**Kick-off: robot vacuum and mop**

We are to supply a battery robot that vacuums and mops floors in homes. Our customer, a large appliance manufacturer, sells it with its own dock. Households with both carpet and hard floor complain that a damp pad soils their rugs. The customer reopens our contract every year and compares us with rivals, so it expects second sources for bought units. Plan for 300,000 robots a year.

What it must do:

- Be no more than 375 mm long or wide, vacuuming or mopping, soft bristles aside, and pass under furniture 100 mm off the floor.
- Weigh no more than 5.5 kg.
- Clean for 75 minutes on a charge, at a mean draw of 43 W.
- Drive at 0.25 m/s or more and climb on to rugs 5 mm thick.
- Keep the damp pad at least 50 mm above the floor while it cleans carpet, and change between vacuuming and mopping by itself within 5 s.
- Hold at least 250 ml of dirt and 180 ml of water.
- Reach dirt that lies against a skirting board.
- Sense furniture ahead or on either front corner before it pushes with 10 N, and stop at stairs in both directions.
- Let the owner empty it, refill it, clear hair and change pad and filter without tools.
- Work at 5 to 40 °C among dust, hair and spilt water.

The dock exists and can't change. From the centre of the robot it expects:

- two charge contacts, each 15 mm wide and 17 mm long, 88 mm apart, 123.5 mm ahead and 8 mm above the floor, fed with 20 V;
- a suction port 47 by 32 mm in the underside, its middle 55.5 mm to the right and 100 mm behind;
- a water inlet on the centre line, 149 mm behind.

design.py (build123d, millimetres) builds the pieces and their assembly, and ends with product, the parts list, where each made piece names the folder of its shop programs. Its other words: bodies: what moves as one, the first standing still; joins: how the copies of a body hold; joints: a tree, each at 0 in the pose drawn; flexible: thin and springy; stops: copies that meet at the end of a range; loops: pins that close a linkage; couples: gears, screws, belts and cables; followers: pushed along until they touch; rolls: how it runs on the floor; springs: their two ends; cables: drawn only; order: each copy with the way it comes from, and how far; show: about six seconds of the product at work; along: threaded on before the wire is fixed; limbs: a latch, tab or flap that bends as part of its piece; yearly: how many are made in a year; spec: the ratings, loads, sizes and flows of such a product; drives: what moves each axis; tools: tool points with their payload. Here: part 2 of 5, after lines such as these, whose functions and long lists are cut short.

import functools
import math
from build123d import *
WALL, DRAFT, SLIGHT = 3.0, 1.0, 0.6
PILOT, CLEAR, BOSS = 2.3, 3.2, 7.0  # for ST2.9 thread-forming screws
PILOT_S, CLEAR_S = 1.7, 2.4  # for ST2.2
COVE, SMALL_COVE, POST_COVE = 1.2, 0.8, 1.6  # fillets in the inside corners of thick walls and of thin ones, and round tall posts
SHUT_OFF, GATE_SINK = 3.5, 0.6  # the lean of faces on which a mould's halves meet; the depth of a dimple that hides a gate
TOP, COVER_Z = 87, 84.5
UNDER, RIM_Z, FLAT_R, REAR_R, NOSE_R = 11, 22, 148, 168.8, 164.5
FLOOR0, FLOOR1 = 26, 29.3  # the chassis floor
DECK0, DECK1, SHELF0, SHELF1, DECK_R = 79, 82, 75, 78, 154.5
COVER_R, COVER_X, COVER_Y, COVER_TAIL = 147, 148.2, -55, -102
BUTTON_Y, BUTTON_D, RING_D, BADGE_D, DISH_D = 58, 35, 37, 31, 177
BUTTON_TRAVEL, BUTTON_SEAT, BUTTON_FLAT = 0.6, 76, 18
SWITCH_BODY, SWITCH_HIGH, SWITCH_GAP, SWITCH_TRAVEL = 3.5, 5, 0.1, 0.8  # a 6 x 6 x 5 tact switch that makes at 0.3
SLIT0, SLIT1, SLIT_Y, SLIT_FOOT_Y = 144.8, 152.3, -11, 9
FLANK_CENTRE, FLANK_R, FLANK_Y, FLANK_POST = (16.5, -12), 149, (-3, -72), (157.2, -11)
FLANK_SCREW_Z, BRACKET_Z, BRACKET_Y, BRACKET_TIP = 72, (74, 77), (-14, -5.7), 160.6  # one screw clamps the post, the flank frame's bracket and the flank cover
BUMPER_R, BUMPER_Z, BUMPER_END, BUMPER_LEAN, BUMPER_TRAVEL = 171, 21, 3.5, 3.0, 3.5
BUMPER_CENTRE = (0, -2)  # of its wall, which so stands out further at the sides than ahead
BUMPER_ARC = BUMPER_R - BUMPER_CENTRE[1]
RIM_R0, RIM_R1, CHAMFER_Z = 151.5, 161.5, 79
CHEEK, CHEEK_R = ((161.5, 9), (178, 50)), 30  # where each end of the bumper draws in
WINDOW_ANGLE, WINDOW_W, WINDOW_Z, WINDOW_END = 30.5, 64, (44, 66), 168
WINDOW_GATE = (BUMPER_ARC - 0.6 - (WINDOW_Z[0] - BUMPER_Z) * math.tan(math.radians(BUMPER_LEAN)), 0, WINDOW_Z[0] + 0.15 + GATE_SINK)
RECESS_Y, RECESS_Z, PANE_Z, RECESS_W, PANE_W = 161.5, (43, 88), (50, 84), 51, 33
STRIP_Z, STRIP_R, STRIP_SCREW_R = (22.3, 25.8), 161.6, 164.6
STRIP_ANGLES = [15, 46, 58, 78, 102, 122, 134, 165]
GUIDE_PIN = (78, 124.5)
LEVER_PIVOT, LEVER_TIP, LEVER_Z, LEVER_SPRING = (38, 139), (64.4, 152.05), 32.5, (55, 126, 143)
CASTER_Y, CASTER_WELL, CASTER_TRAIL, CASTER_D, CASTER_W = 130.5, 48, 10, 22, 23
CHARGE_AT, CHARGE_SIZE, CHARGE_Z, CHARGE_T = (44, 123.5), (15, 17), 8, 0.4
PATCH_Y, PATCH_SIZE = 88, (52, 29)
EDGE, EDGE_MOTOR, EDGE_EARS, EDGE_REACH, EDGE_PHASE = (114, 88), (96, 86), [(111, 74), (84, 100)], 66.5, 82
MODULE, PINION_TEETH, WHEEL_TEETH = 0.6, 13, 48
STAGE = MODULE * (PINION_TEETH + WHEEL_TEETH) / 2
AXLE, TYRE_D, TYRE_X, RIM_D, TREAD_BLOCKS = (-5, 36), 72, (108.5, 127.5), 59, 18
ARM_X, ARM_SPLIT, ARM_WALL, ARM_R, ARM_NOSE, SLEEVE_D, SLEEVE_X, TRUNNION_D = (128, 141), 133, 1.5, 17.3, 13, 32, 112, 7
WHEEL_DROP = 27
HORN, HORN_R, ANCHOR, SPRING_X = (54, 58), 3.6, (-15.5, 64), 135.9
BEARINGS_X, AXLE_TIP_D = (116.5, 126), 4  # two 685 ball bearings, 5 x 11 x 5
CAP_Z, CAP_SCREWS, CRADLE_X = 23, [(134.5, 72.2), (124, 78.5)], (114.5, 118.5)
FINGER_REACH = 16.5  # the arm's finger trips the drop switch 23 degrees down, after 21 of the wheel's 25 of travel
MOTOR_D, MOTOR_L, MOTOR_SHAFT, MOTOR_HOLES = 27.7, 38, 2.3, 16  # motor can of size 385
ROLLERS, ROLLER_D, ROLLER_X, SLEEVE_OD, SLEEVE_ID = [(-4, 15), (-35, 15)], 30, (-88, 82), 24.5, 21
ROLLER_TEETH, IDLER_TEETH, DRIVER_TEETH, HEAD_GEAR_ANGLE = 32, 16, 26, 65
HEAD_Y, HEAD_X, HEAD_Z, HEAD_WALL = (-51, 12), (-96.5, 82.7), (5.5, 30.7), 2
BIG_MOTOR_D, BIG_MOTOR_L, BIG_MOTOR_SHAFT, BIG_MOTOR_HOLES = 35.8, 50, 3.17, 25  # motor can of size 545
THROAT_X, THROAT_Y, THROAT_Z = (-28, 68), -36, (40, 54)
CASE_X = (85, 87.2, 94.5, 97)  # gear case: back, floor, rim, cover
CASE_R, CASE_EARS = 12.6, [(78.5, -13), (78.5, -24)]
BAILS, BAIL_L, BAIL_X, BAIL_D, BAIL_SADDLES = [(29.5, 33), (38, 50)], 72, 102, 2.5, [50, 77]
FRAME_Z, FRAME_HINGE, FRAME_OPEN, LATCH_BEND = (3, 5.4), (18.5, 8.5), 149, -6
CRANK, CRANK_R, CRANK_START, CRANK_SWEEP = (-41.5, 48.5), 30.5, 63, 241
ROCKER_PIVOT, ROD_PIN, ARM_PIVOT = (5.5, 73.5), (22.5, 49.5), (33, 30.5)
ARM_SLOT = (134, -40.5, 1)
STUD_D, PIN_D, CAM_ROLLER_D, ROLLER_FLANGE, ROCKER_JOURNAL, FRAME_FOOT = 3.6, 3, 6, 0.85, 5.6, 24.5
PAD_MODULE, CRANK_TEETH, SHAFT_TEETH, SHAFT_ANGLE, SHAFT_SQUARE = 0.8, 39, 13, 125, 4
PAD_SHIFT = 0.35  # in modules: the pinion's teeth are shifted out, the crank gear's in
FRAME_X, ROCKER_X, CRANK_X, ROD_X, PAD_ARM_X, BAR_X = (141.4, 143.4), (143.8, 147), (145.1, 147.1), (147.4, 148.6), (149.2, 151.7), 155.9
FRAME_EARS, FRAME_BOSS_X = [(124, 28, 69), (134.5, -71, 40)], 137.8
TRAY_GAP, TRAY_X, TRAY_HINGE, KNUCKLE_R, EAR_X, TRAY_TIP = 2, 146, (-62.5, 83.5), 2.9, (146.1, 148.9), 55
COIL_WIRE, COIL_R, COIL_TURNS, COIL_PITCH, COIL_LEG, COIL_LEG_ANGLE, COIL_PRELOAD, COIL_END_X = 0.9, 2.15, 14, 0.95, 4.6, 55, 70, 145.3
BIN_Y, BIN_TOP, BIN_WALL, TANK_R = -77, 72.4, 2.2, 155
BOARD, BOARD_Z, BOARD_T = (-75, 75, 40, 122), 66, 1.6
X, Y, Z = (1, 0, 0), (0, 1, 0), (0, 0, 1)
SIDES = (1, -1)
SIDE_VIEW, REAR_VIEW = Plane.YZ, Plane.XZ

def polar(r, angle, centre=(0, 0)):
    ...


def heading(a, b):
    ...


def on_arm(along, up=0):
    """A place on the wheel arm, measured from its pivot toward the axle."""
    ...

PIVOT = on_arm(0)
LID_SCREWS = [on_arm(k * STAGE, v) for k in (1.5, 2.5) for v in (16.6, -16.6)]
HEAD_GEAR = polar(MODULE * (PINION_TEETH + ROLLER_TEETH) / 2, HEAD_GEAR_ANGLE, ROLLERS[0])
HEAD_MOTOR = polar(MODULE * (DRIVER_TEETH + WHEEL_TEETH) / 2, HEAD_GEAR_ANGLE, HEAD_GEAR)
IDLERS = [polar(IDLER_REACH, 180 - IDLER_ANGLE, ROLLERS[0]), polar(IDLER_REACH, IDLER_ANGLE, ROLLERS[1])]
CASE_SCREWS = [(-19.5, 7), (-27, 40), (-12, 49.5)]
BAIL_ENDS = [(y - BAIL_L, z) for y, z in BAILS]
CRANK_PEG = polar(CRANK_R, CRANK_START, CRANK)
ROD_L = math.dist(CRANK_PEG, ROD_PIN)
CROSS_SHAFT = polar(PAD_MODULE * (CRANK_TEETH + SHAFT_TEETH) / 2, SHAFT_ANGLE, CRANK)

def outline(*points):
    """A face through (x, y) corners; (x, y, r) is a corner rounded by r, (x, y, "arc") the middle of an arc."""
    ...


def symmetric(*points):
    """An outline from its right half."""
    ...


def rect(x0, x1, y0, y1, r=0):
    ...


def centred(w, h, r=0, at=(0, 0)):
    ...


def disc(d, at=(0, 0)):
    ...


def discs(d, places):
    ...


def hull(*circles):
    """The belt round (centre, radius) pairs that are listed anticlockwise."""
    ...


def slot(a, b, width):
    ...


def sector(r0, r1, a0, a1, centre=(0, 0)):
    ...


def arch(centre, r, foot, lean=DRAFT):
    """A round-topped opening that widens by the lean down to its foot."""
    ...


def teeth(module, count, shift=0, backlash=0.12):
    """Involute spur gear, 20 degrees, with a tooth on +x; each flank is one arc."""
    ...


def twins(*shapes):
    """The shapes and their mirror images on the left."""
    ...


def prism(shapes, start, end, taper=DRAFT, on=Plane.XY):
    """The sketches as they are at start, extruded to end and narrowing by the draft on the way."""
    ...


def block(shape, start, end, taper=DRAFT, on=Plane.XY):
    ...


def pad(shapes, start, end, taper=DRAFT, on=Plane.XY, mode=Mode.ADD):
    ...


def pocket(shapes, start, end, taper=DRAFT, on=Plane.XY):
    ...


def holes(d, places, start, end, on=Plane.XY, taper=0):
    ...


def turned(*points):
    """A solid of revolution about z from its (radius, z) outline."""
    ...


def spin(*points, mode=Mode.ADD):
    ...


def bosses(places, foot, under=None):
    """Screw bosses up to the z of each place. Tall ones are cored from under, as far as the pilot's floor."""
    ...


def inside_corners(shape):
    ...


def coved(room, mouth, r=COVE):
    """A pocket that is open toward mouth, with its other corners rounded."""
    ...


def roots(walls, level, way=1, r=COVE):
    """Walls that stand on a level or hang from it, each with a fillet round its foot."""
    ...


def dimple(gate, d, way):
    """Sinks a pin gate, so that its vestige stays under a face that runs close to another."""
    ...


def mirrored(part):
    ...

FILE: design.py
@functools.cache
def make_button():
    """z = 0 is the deck's top; its stem clicks the switch, and its flange then lands on the deck, which takes a foot's weight."""
    high, r, foot = TOP - DECK1 - 0.1, BUTTON_D / 2 - 0.25, BOARD_Z + BOARD_T + SWITCH_HIGH + SWITCH_GAP - DECK1
    with BuildPart() as button:
        spin((0, foot), (1.85, foot), (2, high - 2), (r - 1.6, high - 2), (r - 1.55, BUTTON_TRAVEL), (r + 1.5, BUTTON_TRAVEL), (r + 1.5, 1.7), (r, 1.7), (r - 0.05, high, 0.4), (0, high))
        pocket(rect(-r, r, BUTTON_FLAT, r + 2), 0, high, 0)  # a flat on the flange keeps the gate off the light ring
    return button.part


# ---- Bumper
def bumper_skin(inset=0):
    """The bumper as one solid: a leaning wall that swells ahead of its ends, and a bevel up to the flat rim."""
    (x0, y0), (x1, y1) = CHEEK
    cheeks = symmetric((x0 - inset, -10), (x0 - inset, y0, 15 + inset), (x1 - inset, y1), (x1 - inset, 190))
    wall = (block(disc(2 * (BUMPER_ARC - inset), BUMPER_CENTRE), BUMPER_Z, TOP, BUMPER_LEAN) & block(cheeks, BUMPER_Z, TOP, SLIGHT)).solid()
    wall = wall.fillet(CHEEK_R - inset, [e for e in wall.edges() if e.bounding_box().size.Z > 60 and e.center().Y > y0 + 8])
    lean = math.tan(math.radians(BUMPER_LEAN))
    knee, k = BUMPER_R - (CHAMFER_Z - BUMPER_Z) * lean, 0.45 * inset
    bevel = turned((0, 0), (knee + 6.5 - inset, 0), (knee + 6.5 - inset, CHAMFER_Z - 8 - k), (RIM_R1 - k, TOP - inset, 3), (0, TOP - inset))
    return wall & bevel


def bumper_blank():
    return bumper_skin() & block(rect(-190, 190, BUMPER_END, 190), BUMPER_Z, TOP + 1, SLIGHT)


def camera_recess():
    """The funnel ahead of the camera's pane, and the opening behind the pane."""
    mouth = centred(RECESS_W + 2, RECESS_Z[1] - RECESS_Z[0] + 2, 10, (0, sum(RECESS_Z) / 2))
    floor = centred(PANE_W, PANE_Z[1] - PANE_Z[0], 4, (0, sum(PANE_Z) / 2))
    funnel = Solid.make_loft([REAR_VIEW.offset(-y).location * f.outer_wire() for y, f in ((RECESS_Y, floor), (BUMPER_R + 1, mouth), (BUMPER_R + 30, mouth))], ruled=True)
    return funnel + block(centred(PANE_W - 5, PANE_Z[1] - PANE_Z[0] - 5, 2, (0, sum(PANE_Z) / 2)), -RECESS_Y - 1, -RECESS_Y + 3.2, 0, REAR_VIEW)


def window_place(angle=WINDOW_ANGLE):
    return Pos(*BUMPER_CENTRE) * Rot(0, 0, angle)


def side_view_port(inset=0):
    """The right window's outline, out through the wall. Its ends flare, so that a slide can leave it along x."""
    def section(x):
        width = WINDOW_W + 2 * (x - WINDOW_END) * math.tan(math.radians(WINDOW_ANGLE + 2))
        return SIDE_VIEW.offset(x).location * centred(width - 2 * inset, WINDOW_Z[1] - WINDOW_Z[0] - 2 * inset, 6.5 - inset, (0, sum(WINDOW_Z) / 2)).outer_wire()
    return window_place() * Solid.make_loft([section(WINDOW_END - 11), section(WINDOW_END + 9)], ruled=True)


def camera_housing():
    """The wall behind the camera's recess, carried up into the rim so that it leaves the core."""
    w, y, z = PANE_W / 2 + 2, RECESS_Y - 2.4, PANE_Z[0] - 2.2
    plan = block(symmetric((w, y), (w + 9.5, BUMPER_R + 1)), RECESS_Z[0] - 6, TOP, -SLIGHT)
    return plan & block(outline((y - 2, z + 1.3), (BUMPER_R + 1, z - 8.3), (BUMPER_R + 1, TOP), (y - 2, TOP)), -40, 40, 0, SIDE_VIEW)


def bumper_room():
    return bumper_skin(WALL) - camera_housing()


def bumper_gap():
    """The wedge between the bumper's ends. It tapers their inner edges, so that the mould's halves meet on a slope."""
    def section(z):
        slope, draft = ((z - BUMPER_Z) * math.tan(math.radians(angle)) for angle in (BUMPER_LEAN, SLIGHT))
        x, y = CHEEK[0][0] - 0.4 - slope, BUMPER_END + draft
        return Pos(0, 0, z) * symmetric((x, BUMPER_END - 4 + slope), (x, y), (x - 8, y + 3.6)).outer_wire()
    return Solid.make_loft([section(BUMPER_Z), section(TOP - WALL)], ruled=True)


@functools.cache
def make_bumper():
    with BuildPart() as bumper:
        add(bumper_blank())
        add([bumper_room(), bumper_gap()], mode=Mode.SUBTRACT)
        holes(2 * RIM_R0, [(0, 0)], TOP - WALL - 0.5, TOP)
        ribs = [Rot(0, 0, a) * block(rect(STRIP_SCREW_R - 2.2, BUMPER_ARC, -2.2, 2.2, 1.5), STRIP_Z[1], TOP - 1, -0.5) for a in STRIP_ANGLES]  # for the strip's screws
        core = bumper_skin(1)
        add([rib & core for rib in ribs])
        holes(PILOT_S, [polar(STRIP_SCREW_R, a) for a in STRIP_ANGLES], STRIP_Z[1], STRIP_Z[1] + 6.5)
        add(camera_recess(), mode=Mode.SUBTRACT)
        add(twins(side_view_port() - bumper_skin(1.4), side_view_port(2)), mode=Mode.SUBTRACT)
    return bumper.part


@functools.cache
def make_side_window():
    with BuildPart() as pane:
        add(side_view_port(0.15) & bumper_skin(0.1))
        add(bumper_skin(1.4), mode=Mode.SUBTRACT)
        moved = window_place().inverse() * pane.part
        add(moved, mode=Mode.REPLACE)
        x, _, z = WINDOW_GATE
        pocket(rect(x - 2, x, -1.6, 1.6), WINDOW_Z[0], z, 0)  # sinks the gate behind the pane's lower edge
    return pane.part


@functools.cache
def make_camera_window():
    with BuildPart() as pane:
        with BuildSketch():
            RectangleRounded(PANE_W - 0.4, PANE_Z[1] - PANE_Z[0] - 0.4, 3.8)
        extrude(amount=1.2)
        pad([disc(11, (0, 3)) - disc(9, (0, 3)), disc(6.4, (0, -9.5)) - disc(4.4, (0, -9.5))], 1.2, 1.6, 0)  # bezels round lens and lamp
    return pane.part


@functools.cache
def make_bumper_strip():
    """Screwed under the bumper; its tongues run on the chassis pins and hook under the floor."""
    (x, y), screws = GUIDE_PIN, [polar(STRIP_SCREW_R, a) for a in STRIP_ANGLES]
    with BuildPart() as strip:
        pad(sector(STRIP_R, BUMPER_R - WALL - 0.5, 13, 167), STRIP_Z[1], STRIP_Z[0], DRAFT)
        pad(twins(outline((x - 6, y - 6, 3), (x + 7, y - 6, 3), (x + 13, y + 11), (x - 6, y + 22))), STRIP_Z[1], STRIP_Z[1] - 2.4, 0)
        pocket(twins(rect(x - 2.15, x + 3.2, y - 2, y + BUMPER_TRAVEL + 2, 1)), *STRIP_Z, 0)  # only the far pin takes a side load
        holes(CLEAR_S, screws, *STRIP_Z)
        holes(4.6, screws, STRIP_Z[0], STRIP_Z[0] + 1.9, taper=2)
    return strip.part


@functools.cache
def make_bumper_lever():
    """The right lever about its post, z = 0 at mid height; turned over it is the left one."""
    tip = (LEVER_TIP[0] - LEVER_PIVOT[0], LEVER_TIP[1] - LEVER_PIVOT[1])
    x, y = LEVER_SPRING[0] - LEVER_PIVOT[0], LEVER_SPRING[2] - LEVER_PIVOT[1]
    with BuildPart() as lever:
        pad([disc(9.4), slot((0, 0), tip, 3.6), disc(4.4, tip), rect(x - 3.5, x + 3.5, y, y + 2.6)], -3, 3, 0)
        pad(rect(-1.6, 1.6, -21, 0), -0.8, 0.8, 0)  # flag in the light barrier
        pad(disc(3, (x, 0)), -y, 3 - y, 0, REAR_VIEW)
        holes(6.05, [(0, 0)], -3, 3)
    return lever.part


# ---- Flank covers
def flank_skin(inset=0):
    return block(disc(2 * (FLANK_R - inset), FLANK_CENTRE), RIM_Z, TOP - inset, 1.5)


def flank_blank():
    blank = flank_skin() & block(rect(SLIT1 - 0.6, 180, FLANK_Y[1], FLANK_Y[0]), RIM_Z, TOP, 0.52)
    return blank - block(outline((SLIT1 - 5, -32), (156.5, -32, 1), (156.5, -53), (170, -53), (170, -90), (SLIT1 - 5, -90)), SHELF1, TOP + 1, -DRAFT)

def flank_room():
    room = flank_skin(2.2) & block(rect(140, 180, -90, FLANK_Y[0] - 2.2), RIM_Z, TOP, 0.52)
    return room - block(outline((139, -29.8), (158.7, -29.8), (158.7, -50.8), (170, -50.8), (170, -95), (139, -95)), SHELF1 - 2.2, TOP + 1, -DRAFT)


def flank_cuts():
    end = block(rect(140, 170, -90, -66.3), RIM_Z, TOP, SLIGHT)
    way = block(rect(140, SLIT1 + 0.8, -10, 0), RIM_Z, 64, SLIGHT)  # for the pad arm
    corner = block(outline((-68, RIM_Z), (-55, RIM_Z), (-57, RIM_Z + 7.5), (-68, RIM_Z + 7.5)), 140, 170, 0, SIDE_VIEW)  # the lowered arm's bar passes under it
    return [end, way, corner]


@functools.cache
def make_flank_cover_right():
    with BuildPart() as flank:
        add(flank_blank())
        fillet([e for e in flank.edges().group_by(Axis.Z)[-1] if e.geom_type == GeomType.CIRCLE and e.length > 30], 0.8)
        add(flank_room(), mode=Mode.SUBTRACT)
        fillet(inside_corners(flank.part).filter_by(lambda e: e.center().X > FLANK_POST[0] + 2), COVE)
        add(flank_cuts(), mode=Mode.SUBTRACT)
        pad(disc(5, FLANK_POST), TOP - 2, BRACKET_Z[1], SLIGHT)
        pocket(disc(PILOT_S + 0.1, FLANK_POST), BRACKET_Z[1], 83, SLIGHT)
    return flank.part


@functools.cache
def make_flank_cover_left():
    return mirrored(make_flank_cover_right())


# ---- Fittings of the underside
@functools.cache
def make_patch():
    """z = 0 is its back; the diamonds face down."""
    spots = [(7.6 * i + 3.8 * (j % 2), 4.9 * j) for i in range(-3, 4) for j in range(-2, 3) if abs(7.6 * i + 3.8 * (j % 2)) < 23.5 - abs(j) and (i, j % 2) != (3, 1)]
    with BuildPart() as patch:
        with BuildSketch():
            RectangleRounded(*PATCH_SIZE, 7)
        extrude(amount=-1.2)
        pad([outline((x - 2.5, y), (x, y - 3.2), (x + 2.5, y), (x, y + 3.2)) for x, y in spots], -1.2, -1.9, 35)
    return patch.part


CHARGE_FLANGE, CHARGE_BEND = 4, 0.4


@functools.cache
def make_charge_pad():
    """A hat section; z = 0 is the contact face."""
    w, t, r, high = CHARGE_SIZE[0] / 2, CHARGE_T, CHARGE_BEND, UNDER + WALL - CHARGE_Z
    tip = w + CHARGE_FLANGE
    with BuildPart() as contact:
        section = symmetric((w, 0, r + t), (w, high, r), (tip, high), (tip, high + t), (w - t, high + t, r + t), (w - t, t, r))
        pad(section, -CHARGE_SIZE[1] / 2, CHARGE_SIZE[1] / 2, 0, REAR_VIEW)
    return contact.part


@functools.cache
def make_cliff_window():
    """A clear cup with a groove between lamp and eye; z = 0 is its rim."""
    with BuildPart() as cup:
        pad(centred(28.2, 7.8, 1.8), 0, -3.7, 2)
        pocket(centred(25.8, 5.4, 0.8), 0, -2.5, 2)
        pocket(centred(1.2, 9), -3.7, -3.45, 0)
    return cup.part


# ---- Caster
def fork_blank():
    r = CASTER_W / 2 + 2.9
    return block(symmetric((r, -CASTER_TRAIL - 4), (r, 3), (0, 3 + r, "arc")), CASTER_D / 2 - 3.5, FLOOR0 - 0.3)


@functools.cache
def make_caster_fork():
    """About its swivel axis, at its true height. The roller trails toward -y."""
    cheek, roof, axle = CASTER_W / 2 + 0.3, FLOOR0 - 0.3, CASTER_D / 2
    with BuildPart() as fork:
        add(fork_blank())
        pocket(symmetric((cheek + 0.3, -30), (cheek + 0.3, 3), (0, 3 + cheek + 0.3, "arc")), axle - 3.5, roof - 2.6, DRAFT)
        fillet(inside_corners(fork.part), COVE)
        pad(disc(9), roof, roof + 3.2)
        pocket(disc(4.95), roof - 3, roof + 4, 0)
        holes(2.47, [(-CASTER_TRAIL, axle)], -20, 20, SIDE_VIEW)
    return fork.part


@functools.cache
def make_caster_roller():
    r, w = CASTER_D / 2, CASTER_W / 2
    with BuildPart() as roller:
        spin((1.45, -w), (r - 2.6, -w), (r, 0, "arc"), (r - 2.6, w), (1.45, w), (1.33, 0))
        for way in SIDES:  # cored from both ends
            spin((3.2, way * w), (r - 4.4, way * w), (r - 4.55, way * 1.2), (3.35, way * 1.2), mode=Mode.SUBTRACT)
    return roller.part


STEM_L, STEM_GROOVE, GROOVE_D, RING_CORD = 22, (19, 20.1), 4, 0.7


@functools.cache
def make_caster_stem():
    """z = 0 under the head; the groove takes an O-ring 4 x 0.7, which passes the bore squeezed by 20%, springs out over the socket and lets the caster be pulled off."""
    (g0, g1), r = STEM_GROOVE, GROOVE_D / 2
    with BuildPart() as stem:
        spin((0, -1.6), (4.2, -1.6, 0.4), (4.2, 0), (2.5, 0), (2.5, g0), (r, g0), (r, g1), (2.5, g1), (2.5, STEM_L - 0.5), (2, STEM_L), (0, STEM_L))
    return stem.part


# ---- Gears. Each lies along z from 0.
BIG_W, PINION_W, GEAR_PIN = 2.5, 4.2, 2
PIN_SEAT = GEAR_PIN + 0.05  # the pins are trapped between blind holes in the two halves of each case
JOURNAL, HUB_L = 7.2, 9.4
GEAR_X = ARM_X[0] + ARM_WALL + 0.15
OUTPUT_X = GEAR_X + 2 * (BIG_W + 0.35)
CLUSTER_GATE, IDLER_GATE, OUTPUT_GATE, BUSH_GATE = (4, 0, GATE_SINK), (2.5, 0, 3.9 - GATE_SINK), (3.5, 0, 3.8 - GATE_SINK), (2.3, 2.3, GATE_SINK)


def flatted(d):
    """A motor's shaft with its flat toward +x, or the hole that grips it."""
    return disc(d) & rect(-d, d / 2 - 0.3, -d, d)


@functools.cache
def make_motor_pinion():
    with BuildPart() as gear:
        pad(teeth(MODULE, PINION_TEETH), 0, 3.8, 0)
        pocket(flatted(MOTOR_SHAFT - 0.08), 0, 3.8, 0)
    return gear.part


@functools.cache
def make_roller_pinion():
    with BuildPart() as gear:
        pad(teeth(MODULE, DRIVER_TEETH), 0, 3.8, 0)
        pocket(flatted(BIG_MOTOR_SHAFT - 0.08), 0, 3.8, 0)
    return gear.part


def cluster(taper):
    with BuildPart() as gear:
        pad(teeth(MODULE, WHEEL_TEETH), 0, BIG_W, 0)
        pad(teeth(MODULE, PINION_TEETH), BIG_W, BIG_W + PINION_W, taper)
        holes(GEAR_PIN + 0.15, [(0, 0)], 0, BIG_W + PINION_W)
    return gear.part


@functools.cache
def make_cluster_gear():
    with BuildPart() as gear:
        add(cluster(0))
        dimple(CLUSTER_GATE, 3, -1)
    return gear.part


@functools.cache
def make_zinc_cluster():
    """For the last stage of each wheel and of the rollers, where 60 N on one tooth would break acetal; it runs greased on its steel pin."""
    return cluster(SLIGHT)


@functools.cache
def make_output_gear():
    """Its nose pilots it on the axle's tip and stops on the outer bearing."""
    nose = BEARINGS_X[1] + 5 - OUTPUT_X
    with BuildPart() as gear:
        pad(teeth(MODULE, WHEEL_TEETH), 0, 3.8, 0)
        pocket(disc(23.5) - disc(10), 3.8, 2.2, 0)
        pad(disc(6.1), 0, nose, SLIGHT)
        holes(AXLE_TIP_D - 0.04, [(0, 0)], 0, 3.8)
        pocket(disc(AXLE_TIP_D + 0.1), 0, nose, -SLIGHT)
        dimple(OUTPUT_GATE, 1.2, 1)
    return gear.part


@functools.cache
def make_idler_gear():
    with BuildPart() as gear:
        pad(teeth(MODULE, IDLER_TEETH), 0, 3.9, 0)
        holes(GEAR_PIN + 0.15, [(0, 0)], 0, 3.9)
        dimple(IDLER_GATE, 1.6, 1)
    return gear.part


def drive_shape(sides, play=0):
    """The front roller is driven by a square and the rear one by a hexagon, whose peg bites with sharp corners; neither enters the other's socket."""
    flats, corner = {4: (5 + play, 0.65), 6: (5.8 + play, play)}[sides]
    return outline(*((*polar(flats / 2 / math.cos(math.pi / sides), 360 * (k + 0.5) / sides), corner) for k in range(sides)))


def roller_gear(sides):
    """Its hub runs in the gear case. Its peg is crowned, so that a roller can be tipped out by 18 degrees at its idle end."""
    with BuildPart() as gear:
        pad(teeth(MODULE, ROLLER_TEETH), 0, 3.9, 0)
        pad(disc(7), 0, -4.9, 0)
        pad(drive_shape(sides), -4.9, -6.7, 0)
        pad(drive_shape(sides), -6.7, -8.3, 19)
        pocket(disc(3.4), 3.9, -5.5, 3)
    return gear.part


@functools.cache
def make_roller_gear():
    return roller_gear(4)


@functools.cache
def make_rear_roller_gear():
    return roller_gear(6)


@functools.cache
def make_crank_gear():
    """Its hub is the crank's journal in the flank frame."""
    with BuildPart() as gear:
        pad(teeth(PAD_MODULE, CRANK_TEETH, -PAD_SHIFT), 0, 6, 0)
        pocket(disc(26), 6, 3.6, 2)
        pad(disc(JOURNAL), 3.6, HUB_L, 0)
        pocket(centred(SHAFT_SQUARE - 0.06, SHAFT_SQUARE - 0.06, 0.6), HUB_L, 0, SLIGHT)
    return gear.part


SHAFT_PINION_Z, SHAFT_JOURNAL, SHAFT_SEAT = (7.2, 9.3), 8.7, SHAFT_SQUARE - 0.02  # the ends of its teeth and of its hub


@functools.cache
def make_shaft_pinion():
    """Of sintered steel, as its teeth bear 59 MPa. Pressed on the end of the cross shaft; its hub is the journal in the flank frame."""
    face, end = SHAFT_PINION_Z
    with BuildPart() as gear:
        pad(teeth(PAD_MODULE, SHAFT_TEETH, PAD_SHIFT), 0, face, 0)
        pad(disc(SHAFT_JOURNAL), face, end, 0)
        pocket(centred(SHAFT_SEAT, SHAFT_SEAT), 0, end, 0)
    return gear.part


# ---- Drive wheels
def arm_outline(inset=0):
    nose, r = ARM_NOSE - inset, ARM_R - inset
    return (hull((PIVOT, nose), (on_arm(STAGE), r)) + slot(on_arm(STAGE), AXLE, 2 * r)).face()


GEAR_PINS = [on_arm(STAGE), on_arm(2 * STAGE)]
MOTOR_SCREWS = [on_arm(0, v * MOTOR_HOLES / 2) for v in SIDES]
SLEEVE_END = ARM_SPLIT - 2.5
SPIGOTS, LID_SEAT = LID_SCREWS[::3], ARM_X[1] - 2.9


def finger_outline():
    """Its flat face lies level when the wheel hangs."""
    hanging = [(0, 12), (12, 3), (13, FINGER_REACH - 2.5), (12.5, FINGER_REACH), (5, FINGER_REACH)]
    return outline(*(polar(math.hypot(*p), heading((0, 0), p) - WHEEL_DROP, PIVOT) for p in hanging))


@functools.cache
def make_wheel_arm_right():
    """The inboard half of the gear case, with the sleeve that holds the motor and is the arm's pivot."""
    x0, floor, (inner, outer) = ARM_X[0], ARM_X[0] + ARM_WALL, BEARINGS_X
    with BuildPart() as arm:
        pad([arm_outline(), finger_outline(), *discs(7, LID_SCREWS)], ARM_SPLIT, x0, SLIGHT, SIDE_VIEW)
        pocket(arm_outline(1.7), ARM_SPLIT, floor, SLIGHT, SIDE_VIEW)
        pad(discs(6.8, LID_SCREWS), floor, ARM_SPLIT, SLIGHT, SIDE_VIEW)
        pad(disc(SLEEVE_D, PIVOT), floor, SLEEVE_X, SLIGHT, SIDE_VIEW)
        pad(disc(SLEEVE_D, PIVOT) - arm_outline(0.8), floor, SLEEVE_END, 0, SIDE_VIEW)
        add(coved(block(disc(MOTOR_D + 0.1, PIVOT), x0, SLEEVE_X, -SLIGHT, SIDE_VIEW), (-1, 0, 0), SMALL_COVE), mode=Mode.SUBTRACT)
        pad(disc(16, AXLE), x0, inner, DRAFT, SIDE_VIEW)
        fillet(inside_corners(arm.part).filter_by_position(Axis.X, x0 - 0.01, x0 + 0.01).filter_by(lambda e: e.center().Y < PIVOT[0]), SMALL_COVE)
        pad(disc(15, AXLE), floor, outer + 5, 0, SIDE_VIEW)
        pad(discs(4, SPIGOTS), ARM_SPLIT, ARM_SPLIT + 1, 8, SIDE_VIEW)
        pad(disc(5.6, GEAR_PINS[1]), floor, floor + BIG_W + 0.35, 0, SIDE_VIEW)
        for mouth, way in ((inner, 1), (outer + 5, -1)):
            holes(10.96, [AXLE], mouth, mouth + 5 * way, SIDE_VIEW)
            holes(11.6, [AXLE], mouth, mouth + 0.5 * way, SIDE_VIEW, 35)
        holes(9.6, [AXLE], inner, outer, SIDE_VIEW, DRAFT)
        holes(10.1, [PIVOT], x0, floor, SIDE_VIEW)
        holes(2.7, MOTOR_SCREWS, x0, floor, SIDE_VIEW)
        holes(PIN_SEAT, GEAR_PINS, x0 + 0.5, ARM_SPLIT, SIDE_VIEW)
        holes(PILOT_S, LID_SCREWS, x0, ARM_SPLIT + 1, SIDE_VIEW)
    return arm.part


def horn_outline():
    return hull((PIVOT, 7), (HORN, HORN_R))


@functools.cache
def make_arm_lid_right():
    """The outboard half, with the trunnion and the horn for the spring."""
    x1, floor = ARM_X[1], ARM_X[1] - ARM_WALL
    with BuildPart() as lid:
        pad([arm_outline(), *discs(7, LID_SCREWS)], ARM_SPLIT, x1, SLIGHT, SIDE_VIEW)
        pad(horn_outline(), x1 - 2, x1, 0, SIDE_VIEW)
        room = (arm_outline(1.7) - discs(6.7, LID_SCREWS)).face()
        room = room.fillet_2d(COVE, [v for v in room.vertices() if min(math.dist((v.X, v.Y), p) for p in LID_SCREWS) < 3.4])
        add(coved(block(room, ARM_SPLIT, floor, SLIGHT, SIDE_VIEW), (-1, 0, 0), SMALL_COVE), mode=Mode.SUBTRACT)
        pad(disc(3, HORN), x1 - 2, ARM_SPLIT, SLIGHT, SIDE_VIEW)
        pad(disc(5.6, GEAR_PINS[0]), floor, floor - 2.9, 0, SIDE_VIEW)
        pad(disc(TRUNNION_D, PIVOT), x1, x1 + 4.8, SLIGHT, SIDE_VIEW)
        pocket(disc(3.4, PIVOT), floor, x1 + 3, DRAFT, SIDE_VIEW)
        holes(PIN_SEAT, GEAR_PINS, ARM_SPLIT, x1 - 0.45, SIDE_VIEW)
        for pin, mouth in zip(GEAR_PINS, (floor - 2.9, floor)):
            holes(PIN_SEAT + 0.6, [pin], mouth, mouth + 0.3, SIDE_VIEW, 46)
        holes(CLEAR_S, LID_SCREWS, ARM_SPLIT, x1, SIDE_VIEW)
        holes(4.5, LID_SCREWS, LID_SEAT, x1, SIDE_VIEW)
        holes(4.1, SPIGOTS, ARM_SPLIT, ARM_SPLIT + 1.15, SIDE_VIEW, 8)
    return lid.part


@functools.cache
def make_wheel_arm_left():
    return mirrored(make_wheel_arm_right())


@functools.cache
def make_arm_lid_left():
    return mirrored(make_arm_lid_right())


def cradle_room():
    return block(disc(SLEEVE_D + 0.3, PIVOT), CRADLE_X[0] - 1, CRADLE_X[1] + 1, 0, SIDE_VIEW)


def cradle_blank():
    return block(rect(*CRADLE_X, PIVOT[0] - 11, 68), FLOOR0, UNDER + WALL + 0.3, DRAFT)


@functools.cache
def make_wheel_cap_right():
    """Screwed under the chassis, it shuts the arm's sleeve and trunnion in their arches."""
    (x0, x1), (y, z), leg, back = CRADLE_X, PIVOT, (ARM_X[1] + 0.7, 146), PIVOT[0] + 15.55
    with BuildPart() as cap:
        pad(outline((x0, back), (ARM_SPLIT + 1, back), (ARM_SPLIT + 2, y + 12.2), (leg[0], y + 12.2, 1), (leg[0], y - 3.5), (leg[1], y - 3.5), (leg[1], 57), (142.8, 65), (137, 76.5, 3), (122, 83.5, 2.5), (118, 72), (x0, 69)), FLOOR0, CAP_Z, 2)
        add(cradle_blank() & block(outline((y - 12, UNDER), (58, UNDER), (69, CAP_Z), (69, FLOOR0), (y - 12, FLOOR0)), x0 - 1, x1 + 1, 0, SIDE_VIEW))
        pad(rect(*leg, y - 3.3, y + 3.3), FLOOR0, z - 1.6, DRAFT)
        add(cradle_room(), mode=Mode.SUBTRACT)
        holes(TRUNNION_D + 0.3, [PIVOT], leg[0] - 1, leg[1] + 1, SIDE_VIEW)
        holes(CLEAR, CAP_SCREWS, CAP_Z, FLOOR0, taper=-2)
    return cap.part


@functools.cache
def make_wheel_cap_left():
    return mirrored(make_wheel_cap_right())


TYRE_W = TYRE_X[1] - TYRE_X[0]
AXLE_STEP, AXLE_L = (x - TYRE_X[0] - 1.6 for x in (BEARINGS_X[1] + 4.9, OUTPUT_X + 3.8))


@functools.cache
def make_wheel_hub():
    """A ribbed cup, open toward the arm; z = 0 is its inboard face."""
    r, boss = RIM_D / 2, BEARINGS_X[0] - TYRE_X[0]
    with BuildPart() as hub:
        spin((2.47, 1.6), (4.4, 1.6), (4.45, 0), (r, 0, 1), (r + 0.22, TYRE_W), (r - 2.1, TYRE_W), (r - 2.3, 2.4, COVE), (4.9, 2.4), (4.9 - 0.1, boss - 1.5), (3.4, boss - 0.5), (3.4, boss), (2.47, boss))
        pad(disc(13), 2.4, 3.9, DRAFT)
        for root, top in ((4, boss - 1.5), (8.6, 11)):
            ribs = prism([Rot(0, 0, a) * rect(root, r - 1.5, -0.8, 0.8) for a in range(0, 360, 60)], 2.4, top, SLIGHT)
            add(roots(ribs, 2.4, r=SMALL_COVE) if top < boss else ribs)
        holes(4.96, [(0, 0)], 0, boss)
        holes(5.6, [(0, 0)], 1.6, 2, taper=45)
    return hub.part


@functools.cache
def make_tyre():
    """Two staggered rows of blocks beside a middle band, stretched over the hub; z = 0 is its inboard side."""
    r, seat, middle = TYRE_D / 2, RIM_D / 2 - 0.65, TYRE_W / 2
    with BuildPart() as tyre:
        spin((seat, 0), (r - 1.6, 0), (r - 0.3, 2.2), (r, middle), (r - 0.3, TYRE_W - 2.2), (r - 1.6, TYRE_W), (seat + 0.22, TYRE_W))
        grooves = []
        for row, (side, end) in enumerate(((-0.1, middle - 1.5), (TYRE_W + 0.1, middle + 1.5))):
            groove = block(outline((-2.9, side), (2.9, side), (1, end), (-1, end)), r - 1.9, r + 1, -12, SIDE_VIEW)
            grooves += [Rot(0, 0, 360 * (k + row / 2) / TREAD_BLOCKS) * groove for k in range(TREAD_BLOCKS)]
        add(grooves, mode=Mode.SUBTRACT)
    return tyre.part


@functools.cache
def make_axle():
    """Headed; knurled under the hub, and on the thinner tip for the gear, so that no knurl meets a bearing."""
    tip = AXLE_TIP_D / 2
    with BuildPart() as axle:
        spin((0, -1.6), (4.2, -1.6, 0.4), (4.2, 0), (2.5, 0), (2.5, AXLE_STEP - 0.6), (tip, AXLE_STEP), (tip, AXLE_L - 0.5), (tip - 0.3, AXLE_L), (0, AXLE_L))
    return axle.part


# ---- Cleaning head
def trough(grow=0):
    (y0, y1), (x0, x1), (z0, z1) = HEAD_Y, HEAD_X, HEAD_Z
    section = outline((y0 - grow, z0), (y1 + grow, z0), (y1 + grow - 0.45, z1 + grow, 15.5 + grow), (y0 - grow + 0.45, z1 + grow, 15.5 + grow))
    return block(section, -110, 110, 0, SIDE_VIEW) & block(rect(x0 - grow, x1 + grow, -70, 40), z0, 40, SLIGHT)


def throat_slope(grow):
    """Foot and top of the hood's front wall, which the rollers fling the dirt at."""
    return (-11 + 1.1 * grow, HEAD_Z[1] - 4), (-25 + 0.6 * grow, THROAT_Z[1] + 2.2 + grow)


def throat(grow=0):
    """The hood that leads the dirt from between the rollers up to the duct."""
    (x0, x1), ((y0, foot), (y1, top)) = THROAT_X, throat_slope(grow)
    section = outline((THROAT_Y + 2 - grow, foot), (y0, foot), (y1, top, 3), (THROAT_Y + 2.5 - grow, top))
    return block(section, -110, 110, 0, SIDE_VIEW) & block(rect(x0 - 2.5 - grow, x1 + 2.5 + grow, -70, 40), foot, 70, DRAFT)


def passage(grow=0):
    return rect(THROAT_X[0] - grow, THROAT_X[1] + grow, THROAT_Z[0] - grow, THROAT_Z[1] + grow, 3 + grow)


def hub_arch(y, z):
    return arch((y, z), 5.9, HEAD_Z[0], SHUT_OFF)


BUSH, BUSH_X = 8, (-96.1, -89.6)


@functools.cache
def make_head_shell():
    (x0, x1), (z0, z1) = HEAD_X, HEAD_Z
    end = x0 - HEAD_WALL
    with BuildPart() as shell:
        add([trough(HEAD_WALL), throat(HEAD_WALL)])
        fillet(inside_corners(shell.part), SMALL_COVE)
        # the left end carries the bails and the frame's hinge
        ear = outline((HEAD_Y[0] - 1.5, z0), (FRAME_HINGE[0] + 3.6, z0), (FRAME_HINGE[0] + 3.4, 12.5), (10, 20), (-29, 54, 3), (-39, 54, 3), (HEAD_Y[0] - 1, 30))
        add(block(ear, end - 0.5, x0, 0, SIDE_VIEW) & block(rect(end - 0.5, x0, -70, 40), z0, 60, SLIGHT))
        bosses([(*p, 39.5) for p in CASE_EARS], z1 + 0.5)
        rooms = trough() - block(rect(-92.2, -89.8, -70, 40), 40, z0, SLIGHT)  # a rib between them seats the roller bushes
        add([coved(room, (0, 0, -1), SMALL_COVE) for room in (*rooms.solids(), throat())], mode=Mode.SUBTRACT)
        pad(rect(LATCH_X[1] + 0.3, LATCH_X[2] + 2.5, HEAD_Y[0] - 3.2, HEAD_Y[0] - 1), z0, LEDGE_Z, SLIGHT)  # ledge for the latch
        for y, z in ROLLERS:
            pocket(outline((y - 4.3, z0), (y + 4.3, z0), (y + 4.1, z + 4.1), (y - 4.1, z + 4.1)), -93, -89, 0, SIDE_VIEW)
            pocket(hub_arch(y, z), x1 - 1, x1 + 4, 0, SIDE_VIEW)
        holes(BAIL_D + 0.25, BAIL_ENDS, end - 1, x0 + 0.5, SIDE_VIEW)
        holes(3.2, [FRAME_HINGE], end - 1, x0 + 0.5, SIDE_VIEW)
        pocket(passage(1.4), -THROAT_Y + 2, -THROAT_Y - 4, 0, REAR_VIEW)
    return shell.part


def case_outline(inset=0):
    return hull((ROLLERS[1], CASE_R - inset), (ROLLERS[0], CASE_R - inset), (HEAD_GEAR, 17.4 - inset), (HEAD_MOTOR, 18.5 - inset), (CASE_SCREWS[1], 4.4 - inset))


HEAD_MOTOR_SCREWS = [polar(v * BIG_MOTOR_HOLES / 2, HEAD_GEAR_ANGLE + 90, HEAD_MOTOR) for v in SIDES]


def fork_ear(root, tip, y):
    """A shelf with an open slot for a screw at its tip, so that it draws along x."""
    return outline((root, y - 4), (root, y + 4), (tip - 3.5, y + 3.7), (tip - 3.5, y + 1.65), (tip, y + 1.6), (tip + 1.6, y, "arc"), (tip, y - 1.6), (tip - 3.5, y - 1.65), (tip - 3.5, y - 3.7))


def shelf(root, x, y, z):
    return block(fork_ear(root, x, y), z, z + WALL, 0) & block(rect(y - 6, y + 6, z - 0.01, z + WALL + 0.01), root, x - 4, SLIGHT, SIDE_VIEW)


@functools.cache
def make_gear_case():
    """Holds the roller motor and the gears at the head's right end."""
    back, floor, rim, _ = CASE_X
    with BuildPart() as case:
        pad(case_outline(), back, rim, DRAFT, SIDE_VIEW)
        pad(hull((FRAME_HINGE, 3.6), ((5, 14), 7)), back, floor, DRAFT, SIDE_VIEW)
        pocket(case_outline(1.7), rim, floor, 2, SIDE_VIEW)
        pad(discs(6.8, CASE_SCREWS), floor, rim, 2, SIDE_VIEW)
        pad(discs(11.4, ROLLERS), back, HEAD_X[1], 0, SIDE_VIEW)
        add([shelf(back, x, y, 39.5) for x, y in CASE_EARS])
        holes(7.2, ROLLERS, HEAD_X[1], floor, SIDE_VIEW)
        holes(PIN_SEAT, [HEAD_GEAR, *IDLERS], back + 0.8, floor, SIDE_VIEW)
        holes(13.1, [HEAD_MOTOR], back, floor, SIDE_VIEW)
        holes(CLEAR, HEAD_MOTOR_SCREWS, back, floor, SIDE_VIEW)
        holes(3.2, [FRAME_HINGE], back, floor, SIDE_VIEW)
        holes(1.9, CASE_SCREWS, rim, floor + 2, SIDE_VIEW, DRAFT)
    return case.part


@functools.cache
def make_gear_cover():
    _, floor, rim, face = CASE_X
    with BuildPart() as cover:
        pad([case_outline(), hull((BAIL_ENDS[0], 4), ((-25, 25), 6), ((-20, 38), 4), (BAIL_ENDS[1], 4))], rim, face, 2, SIDE_VIEW)
        pad(discs(6.5, BAIL_ENDS), face, BAIL_X - 3, 2, SIDE_VIEW)
        pad([disc(7, ROLLERS[1]) - disc(3.6, ROLLERS[1]), disc(4.6, IDLERS[1]), centred(8, 2, 0.5, (ROLLERS[0][0] - 3, 8.3))], rim, floor + 4.3, 0, SIDE_VIEW)  # thrust faces
        holes(BAIL_D + 0.2, BAIL_ENDS, rim, BAIL_X, SIDE_VIEW, -DRAFT)
        holes(PIN_SEAT, [HEAD_GEAR, *IDLERS], floor, face - 1.1, SIDE_VIEW)
        holes(CLEAR_S, CASE_SCREWS, rim, face, SIDE_VIEW)
        holes(5, [HEAD_MOTOR], rim, rim + 1.2, SIDE_VIEW)
    return cover.part


BAIL_BEND, BAIL_TOE = 3, 7.5


@functools.cache
def make_bail():
    """One of the head's two parallel links; its cross bar is the x axis."""
    with BuildPart() as bail:
        with BuildLine():
            FilletPolyline((BAIL_X - BAIL_TOE, -BAIL_L), (BAIL_X, -BAIL_L), (BAIL_X, 0), (-BAIL_X, 0), (-BAIL_X, -BAIL_L), (BAIL_TOE - BAIL_X, -BAIL_L), radius=BAIL_BEND)
        with BuildSketch(Plane((BAIL_X - BAIL_TOE, -BAIL_L, 0), z_dir=X)):
            Circle(BAIL_D / 2)
        sweep()
    return bail.part


DUCT_ENDS = (-THROAT_Y - 2.2, -BIN_Y + 1.2)


@functools.cache
def make_duct():
    """A rubber duct in the hood's window. The bin presses its thin lip back by 1, and the lip covers the inlet however the head floats."""
    start, end = DUCT_ENDS
    root = end - 6

    def flare(*sections):
        return Solid.make_loft([REAR_VIEW.offset(at).location * passage(grow).outer_wire() for at, grow in sections], ruled=True)

    with BuildPart() as duct:
        pad(passage(1.35), start, start + 2.4, 0, REAR_VIEW)
        pad(passage(2.4), root, start + 2.4, SLIGHT, REAR_VIEW)
        add(flare((root, 2.4), (root + 1.5, 3), (end - 0.5, 6.6), (end, 6.7)))
        pocket(passage(0.3), root, start, SLIGHT, REAR_VIEW)
        add(flare((root, 0.3), (root + 1.5, 1.9), (end, 6.1)), mode=Mode.SUBTRACT)
    return duct.part


ROLLER_L = ROLLER_X[1] - ROLLER_X[0]
CAP_L, ROLLER_AXLE_D, ROLLER_AXLE_L = 11, 5, 171


def sleeve(vanes, twist, dashes):
    """A rubber tube along z whose vanes meet in chevrons at the middle, z = 0."""
    r, tip, half = SLEEVE_OD / 2, ROLLER_D / 2, ROLLER_L / 2
    vane = outline((r - 0.6, -1), (tip - 0.02, -0.5), (tip - 0.02, 0.5), (r - 0.6, 1))
    wires = [Pos(0, 0, half * k / 4) * Rot(0, 0, twist * abs(k) / 4) * vane.outer_wire() for k in range(-4, 5)]
    chevron = Solid.make_loft(wires[:5]).fuse(Solid.make_loft(wires[4:]))
    with BuildPart() as tube:
        Cylinder(r, ROLLER_L)
        add([Rot(0, 0, 360 * k / vanes) * chevron for k in range(vanes)])
        if dashes:
            dash = block(centred(1, 7, 0.45), r - 0.3, r + 0.7, 8, SIDE_VIEW)
            steps = [s * (9 + 14 * k) for k in range(6) for s in SIDES]
            add([Pos(0, 0, z) * Rot(0, 0, 360 * (k + 0.5) / vanes + twist * abs(z) / half) * dash for k in range(vanes) for z in steps])
        Cylinder(SLEEVE_ID / 2, ROLLER_L, mode=Mode.SUBTRACT)
    return tube.part


@functools.cache
def make_front_sleeve():
    return sleeve(5, -62, False)


@functools.cache
def make_rear_sleeve():
    return sleeve(6, 62, True)


CORE_L, CORE_SPOKES = ROLLER_L - 2 * CAP_L, 4


def core_section():
    """A hub and a rim, joined by curved spokes."""
    def bent(a0, a1):
        return [polar(4, a0), (*polar(6.6, a0 + 8), "arc"), polar(9.3, a0 + 32), (*polar(9.3, (a0 + a1) / 2 + 36), "arc"), polar(9.3, a1 + 42), (*polar(6.6, a1 + 16), "arc"), polar(4, a1)]
    return (disc(SLEEVE_ID + 0.06) - [outline(*bent(a, a + 68)) for a in range(0, 360, 360 // CORE_SPOKES)] - disc(ROLLER_AXLE_D - 0.15)).face()


@functools.cache
def make_roller_core():
    """A springy extrusion."""
    with BuildPart() as core:
        pad(core_section(), -CORE_L / 2, CORE_L / 2, 0)
    return core.part


@functools.cache
def make_roller_axle():
    with BuildPart() as axle:
        Cylinder(ROLLER_AXLE_D / 2, ROLLER_AXLE_L, align=(Align.CENTER, Align.CENTER, Align.MIN))
    return axle.part


def roller_cap():
    """Bonded into the sleeve and on to the axle."""
    spin((0, 0), (SLEEVE_ID / 2 - 0.03, 0), (SLEEVE_ID / 2 - 0.03, 3), (SLEEVE_ID / 2 - 0.15, CAP_L), (SLEEVE_ID / 2 - 1.8, CAP_L), (SLEEVE_ID / 2 - 1.95, 2.4), (4.8, 2.4), (4.65, CAP_L), (0, CAP_L))


def drive_cap(sides):
    """z = 0 is the roller's end, which is dished away toward its rim; the socket takes the gear's peg."""
    with BuildPart() as cap:
        roller_cap()
        spin((5, 0), (SLEEVE_ID / 2, 0), (SLEEVE_ID / 2, 0.9), mode=Mode.SUBTRACT)
        pocket(drive_shape(sides, 0.2), 0, 4.6, DRAFT)
        holes(ROLLER_AXLE_D + 0.1, [(0, 0)], 5.8, CAP_L)
    return cap.part


@functools.cache
def make_drive_cap():
    return drive_cap(4)


@functools.cache
def make_rear_drive_cap():
    return drive_cap(6)


@functools.cache
def make_idle_cap():
    with BuildPart() as cap:
        roller_cap()
        pad(disc(8), 0, BUSH_X[1] + 0.2 - ROLLER_X[0], 0)
        holes(ROLLER_AXLE_D + 0.1, [(0, 0)], -2, 4)
        pocket(disc(ROLLER_AXLE_D + 0.5), CAP_L, 4, DRAFT)
    return cap.part


@functools.cache
def make_roller_bush():
    length = BUSH_X[1] - BUSH_X[0]
    with BuildPart() as bush:
        pad(centred(BUSH, BUSH, 0.8), length, 0, SLIGHT)
        holes(ROLLER_AXLE_D + 0.15, [(0, 0)], 1.1, length)
        dimple(BUSH_GATE, 1.6, -1)
    return bush.part

@functools.cache
def make_roller_frame():
    (z0, z1), (hy, hz) = FRAME_Z, FRAME_HINGE
    x0, x1 = HEAD_X[0] + 0.3, CASE_X[0] - 0.3
    middle = (ROLLERS[0][0] + ROLLERS[1][0]) / 2
    with BuildPart() as frame:
        pad(rect(x0 - 2.8, x1, -56.4, 15), z1, z0, 8)
        pocket(rect(ROLLER_X[0] - 0.5, ROLLER_X[1] + 0.2, -47.2, 8.2), z0, z1, 0)
        pad([slot((ROLLER_X[0] - 3, middle), (ROLLER_X[0] + 7, middle), 7), slot((ROLLER_X[1] - 1, middle), (ROLLER_X[1] - 3, middle), 7)], z1, z0, 8)
        # the leading bar climbs to the hinge; blocks on it lift the fringes of rugs
        bar = outline((14.4, z1 - 1), (hy + 2, hz - 0.5), (hy + 2, hz + 1.5), (hy - 1.5, hz + 1.5), (14.5, z1 + 2))
        pad(bar, x0, x1, 0, SIDE_VIEW)
        for k in range(8):
            pad(outline((9, z0 + 1), (9.3, z0 - 1), (14.5, z0 - 1), (hy + 1.6, hz - 0.7), (hy, hz), (15, z1)), -76 + 20.5 * k, -72.6 + 20.5 * k, 0, SIDE_VIEW)
        pad(disc(3, FRAME_HINGE), x0 - 2.6, x1 + 2.4, 0, SIDE_VIEW)
        pad([centred(2.4, 6, 0, (-94.6, y)) for y, _ in ROLLERS], z1, ROLLERS[0][1] - BUSH / 2 - 0.1, DRAFT)  # posts under the bushes
        pocket([rect(-83 + 18.4 * k, -68 + 18.4 * k, -57, -52.5) for k in range(9)], z0, z0 + 1.2, 0)
        pocket([slot((-97, y), (-91, y + 5), 1) for y in range(-44, 2, 3)], z0, z0 + 0.4, 0)  # hatching of the skid
        pocket([rect(-98.2, LATCH_X[2] + 0.5, -57, -54.2), rect(-98.2, LATCH_X[1] - 0.2, -57, HEAD_Y[0] - 2.25)], z0, z1, 0)
    return frame.part


LATCH_X, LATCH_ROOT, LEDGE_Z = (-97.5, -94.5, -90.5), (-55.6, 19.5), 9  # post from, leaf from, leaf to; the top of the leaf, which rises into the head's well; the shell's ledge


@functools.cache
def make_frame_latch():
    """Bonded under the frame's corner. A leaf hangs beside its post; the tab at the leaf's foot, 16 below the root, draws the barb off the shell's ledge."""
    (x0, x1, x2), (y, top), z0, post = LATCH_X, LATCH_ROOT, FRAME_Z[0], HEAD_Y[0] - 2.3
    back, inner, tab, cleft = y - 0.95, y + 0.6, 3.1, x1 - 0.6
    with BuildPart() as latch:
        pad(outline((x0, z0 - 1.4), (cleft, z0 - 1.4), (cleft, top), (x2, top), (x2, top + 2.4, 1), (x0, top + 2.4, 1)), -inner, -post, SLIGHT, REAR_VIEW)
        pad(rect(x0 + 0.1, x1 - 0.7, z0 - 1.3, z0 + 0.07), -post, 47, SLIGHT, REAR_VIEW)
        pad(outline((x1, z0), (x2, z0), (x2, top + 2.4, 1), (x0, top + 2.4, 1), (x0, z0 - 1.4), (cleft, z0 - 1.4), (cleft, top), (x1, top)), -inner, -back, 0, REAR_VIEW)
        pad(outline((back, z0), (back, z0 + 2.6), (back - tab, z0 + 1.5), (back - tab, z0, 0.5)), x1, x2, 0, SIDE_VIEW)
        pad(outline((inner, LEDGE_Z + 0.05), (post - 0.1, LEDGE_Z + 0.05), (post - 0.1, LEDGE_Z + 0.6), (inner, LEDGE_Z + 4.2)), x1, x2, 0, SIDE_VIEW)
    return latch.part


# ---- Edge brush, about its axis and at its true height
BRUSH_TOP, BRUSH_ARM = 9.5, 40
BRUSH_LEDGE = 11.1  # top of the ledge in the gearmotor's output, over which the hub's fingers snap


def brush_hub_blank():
    return turned((0, 1.6), (6, 1.6), (10.6, 3.2, "arc"), (13, 6.4), (13, BRUSH_TOP - 2.5), (0, BRUSH_TOP - 2.5))


@functools.cache
def make_brush_hub():
    """Its split square drives the brush; two fingers between the halves hold it up, and their slanted barbs let go at a pull."""
    finger = [(0.8, 3.9), (2.6, 3.9), (2.6, BRUSH_LEDGE - 0.1), (3.2, BRUSH_LEDGE + 0.5), (3.2, BRUSH_LEDGE + 0.8), (2.2, BRUSH_LEDGE + 2.2), (1.4, BRUSH_LEDGE + 2.2), (1.4, 4.8)]
    with BuildPart() as hub:
        add(brush_hub_blank())
        pad(centred(7, 7, 0.8), BRUSH_TOP - 2.5, BRUSH_TOP + 0.4, 0)
        pocket(centred(4.6, 7.4), 4, BRUSH_TOP + 0.5, 0)
        pocket([rect(-1.8, 1.8, 2.6, 3.7), rect(-1.8, 1.8, -3.7, -2.6)], 1, 4.1, 0)  # windows under the barbs, for the mould
        pad([outline(*((s * y, z) for y, z in finger)) for s in SIDES], -1.5, 1.5, 0, SIDE_VIEW)
        seat = outline((5.4, -3.1), (8.1, -3.1), (8.1, -2.1), (15, -2.1), (15, 2.1), (8.1, 2.1), (8.1, 3.1), (5.4, 3.1))
        pocket([Rot(0, 0, a) * seat for a in (0, 120, 240)], 4, BRUSH_TOP, 0)
    return hub.part


def tuft_seat():
    return centred(2.2, 1.6, 0.5, (0, 2.9))


@functools.cache
def make_brush_arm():
    """Its T-shaped root is bonded into the hub, and the tuft into its end."""
    with BuildPart() as arm:
        pad(outline((5.5, -3), (8, -3), (8, -2), (13.5, -2), (13.5, 2), (8, 2), (8, 3), (5.5, 3)), 4, BRUSH_TOP - 2.55, 0)
        pad(outline((13, 4), (BRUSH_ARM, 1.2), (BRUSH_ARM, 4.6), (16, 6.2), (13, BRUSH_TOP - 2.55)), -2, 2, 0, REAR_VIEW)
        pocket(tuft_seat(), BRUSH_ARM - 4, BRUSH_ARM, 0, SIDE_VIEW)
    return arm.part


@functools.cache
def make_tuft():
    with BuildPart() as tuft:
        pad(centred(2.14, 1.54, 0.5, (0, 2.9)), BRUSH_ARM - 4, BRUSH_ARM + 0.5, 0, SIDE_VIEW)
        strands = []
        for k in range(-2, 3):
            ends = ((BRUSH_ARM + 0.2, centred(1.4, 2.4, 0, (0.6 * k, 2.9))), (EDGE_REACH - 0.3 * abs(k), centred(1.8, 1.8, 0, (2.05 * k, 0.9))))
            strands.append(Solid.make_loft([SIDE_VIEW.offset(x).location * f.outer_wire() for x, f in ends], ruled=True))
        add(strands)
    return tuft.part


# ---- Pad drive
HORN_STOP = polar(math.dist(PIVOT, HORN), heading(PIVOT, HORN) + WHEEL_DROP, PIVOT)[0] - HORN_R


def frame_outline():
    return outline((HORN_STOP, FRAME_FOOT, 3), (HORN_STOP, 72, 2), (14, DECK0 - 0.3), (COVER_Y + 3, DECK0 - 0.3), (COVER_Y + 3, SHELF0 - 0.3), (-81, SHELF0 - 0.3, 2), (-81, FRAME_FOOT, 2))


@functools.cache
def make_flank_frame_right():
    """Carries the crank, the rocker, the cross shaft's end and the flank cover."""
    x0, x1 = FRAME_X
    with BuildPart() as frame:
        pad(frame_outline(), x0, x1, 0, SIDE_VIEW)
        pad([disc(12, CRANK), disc(9.6, ROCKER_PIVOT)], x0, FRAME_BOSS_X, 2, SIDE_VIEW)
        pad([rect(-80.5, -77.3, 34.5, 73), rect(-65, -62, 34.5, 73), rect(-40, -2, 70.5, 75), rect(-27, -23, 64, 71)], x0, x0 - 7.5, 2, SIDE_VIEW)  # ribs
        pad(rect(HORN_STOP - 4, HORN_STOP, 54, 61), x0, ARM_X[1] - 1.8, 0, SIDE_VIEW)  # the hanging wheel arm's horn meets this lug
        pad(disc(3, ANCHOR), x0, ARM_SPLIT, SLIGHT, SIDE_VIEW)
        add([shelf(x0, *p) for p in FRAME_EARS])
        # the bracket crosses the slit ahead of the pad arm's sweep; the flank cover's front wall lies along its edge and so can't turn
        pad(rect(*BRACKET_Y, BRACKET_Z[0] - 0.1, BRACKET_Z[1] + 0.1), x1, BRACKET_TIP, SLIGHT, SIDE_VIEW)
        fillet(inside_corners(frame.part).filter_by(lambda e: e.center().X > x0 + 1), SMALL_COVE)
        pocket(hull((FLANK_POST, CLEAR_S / 2), ((BRACKET_TIP + 1, FLANK_POST[1]), CLEAR_S / 2 + 0.1)), BRACKET_Z[0] - 1, BRACKET_Z[1] + 1, 0)  # forked, so that it draws along x
        holes(JOURNAL + 0.15, [CRANK], FRAME_BOSS_X, x1, SIDE_VIEW, -SLIGHT)
        holes(ROCKER_JOURNAL + 0.1, [ROCKER_PIVOT], x1, FRAME_BOSS_X, SIDE_VIEW, SLIGHT)
        holes(SHAFT_JOURNAL + 0.15, [CROSS_SHAFT], x0, x1, SIDE_VIEW)
    return frame.part


@functools.cache
def make_flank_frame_left():
    return mirrored(make_flank_frame_right())


EYE, GRIP = PIN_D + 0.1, PIN_D - 0.04  # holes that run on the pins, and those that grip their knurled tips
HUB_X, PIN_HEAD = (ROD_X[0] + 0.1, PAD_ARM_X[1] - 0.8), (5.5, 0.6)  # the arm's eye on the rocker
PIN_LENGTHS = (HUB_X[1] + 0.1 - ROCKER_X[0], ROD_X[1] + 0.1 - ROCKER_X[0])


@functools.cache
def make_rocker_right():
    """Hangs by its journal in the flank frame and carries the pad arm's front end."""
    (x0, x1), end = ROCKER_X, FRAME_BOSS_X - 0.1
    with BuildPart() as rocker:
        pad(hull((ROCKER_PIVOT, 4.8), (ARM_PIVOT, 4), (ROD_PIN, 4.5)) + slot(ROCKER_PIVOT, ARM_PIVOT, 8), x0, x1, DRAFT, SIDE_VIEW)
        pad(disc(9, ROCKER_PIVOT), x0, FRAME_X[1] + 0.05, 0, SIDE_VIEW)
        pad(disc(ROCKER_JOURNAL, ROCKER_PIVOT), FRAME_X[1] + 0.05, end, SLIGHT, SIDE_VIEW)
        pad(disc(6.5, ROD_PIN), x1, ROD_X[0] - 0.05, 0, SIDE_VIEW)
        pad(disc(7.5, ARM_PIVOT), x1, HUB_X[0] - 0.05, 0, SIDE_VIEW)
        holes(GRIP, [ROD_PIN, ARM_PIVOT], x0, HUB_X[0], SIDE_VIEW)
        holes(PILOT + 0.25, [ROCKER_PIVOT], end, x1, SIDE_VIEW, SLIGHT)
    return rocker.part


@functools.cache
def make_rocker_left():
    return mirrored(make_rocker_right())


@functools.cache
def make_crank():
    """Die-cast with its collar, its square and the stud for rod and roller; z = 0 is the web's inboard face, the web lies along +x."""
    t, collar, stud = CRANK_X[1] - CRANK_X[0], FRAME_X[1] + 0.1 - CRANK_X[0], (CRANK_R, 0)
    with BuildPart() as crank:
        pad(hull(((0, 0), 5), (stud, 3.4)), 0, t, 0)
        pad(disc(JOURNAL + 2), 0, collar, 0)
        pad(centred(SHAFT_SQUARE, SHAFT_SQUARE, 0.63), collar, collar - HUB_L, SLIGHT)
        pad(disc(5.6, stud), t, ROD_X[0] - 0.05 - CRANK_X[0], 0)
        pad(disc(STUD_D, stud), t, PAD_ARM_X[1] - CRANK_X[0], SLIGHT)
        pocket(disc(4), t, -0.5, 5)
    return crank.part


def rod_blank():
    return slot((0, 0), (ROD_L, 0), 7), [((0, 0), STUD_D + 0.1), ((ROD_L, 0), EYE)]


@functools.cache
def make_con_rod():
    shape, eyes = rod_blank()
    with BuildPart() as rod:
        pad(shape, 0, ROD_X[1] - ROD_X[0], 0)
        pocket([disc(d, p) for p, d in eyes], 0, 2, 0)
    return rod.part


@functools.cache
def make_cam_roller():
    """Runs in the arm's slot; its flange, between rod and arm, keeps it in, and z = 0 is its inboard face."""
    r, bore, flange, length = CAM_ROLLER_D / 2, STUD_D / 2 + 0.05, ROLLER_FLANGE, PAD_ARM_X[1] - ROD_X[1] - 0.1
    with BuildPart() as roller:
        spin((bore, 0), (r + 0.8, 0), (r + 0.8, flange), (r, flange), (r, length - 0.3), (r - 0.3, length), (bore, length))
    return roller.part


def at_hinge(ahead, up):
    return TRAY_HINGE[0] + ahead, TRAY_HINGE[1] + up


def on_leg(along, aside=0):
    """A place beside the leg by which the hinge spring bears on the arm."""
    return polar(along, COIL_LEG_ANGLE, polar(COIL_R + aside, COIL_LEG_ANGLE - 90, TRAY_HINGE))


def arm_bar():
    """The arm's level end, from the kink to the round knuckle that keeps 2 clear of the floor."""
    kink, r = (-33, TOP - 0.1), KNUCKLE_R
    return outline((kink[0] - 3, SHELF1 + 0.05), (*kink, 1), (-56, kink[1]), at_hinge(0, r), (*at_hinge(-r, 0), "arc"), polar(r, 255, TRAY_HINGE), (-53, SHELF1 + 0.05, 3))


def arm_blade():
    low, high = (polar(reach, ARM_SLOT[0], CRANK_PEG) for reach in ARM_SLOT[1:])
    r = CAM_ROLLER_D / 2 + 2.6
    neck = outline(polar(r, ARM_SLOT[0] - 90, high), (-32.6, TOP - 1.4), (-44, TOP - 1.4), (-44, SHELF1 + 0.05), (-38, SHELF1 + 0.05), polar(r, ARM_SLOT[0] + 90, high))
    return (slot(low, high, 2 * r) + hull((low, r), (ARM_PIVOT, 4.2)) + neck + arm_bar()).face(), (low, high)
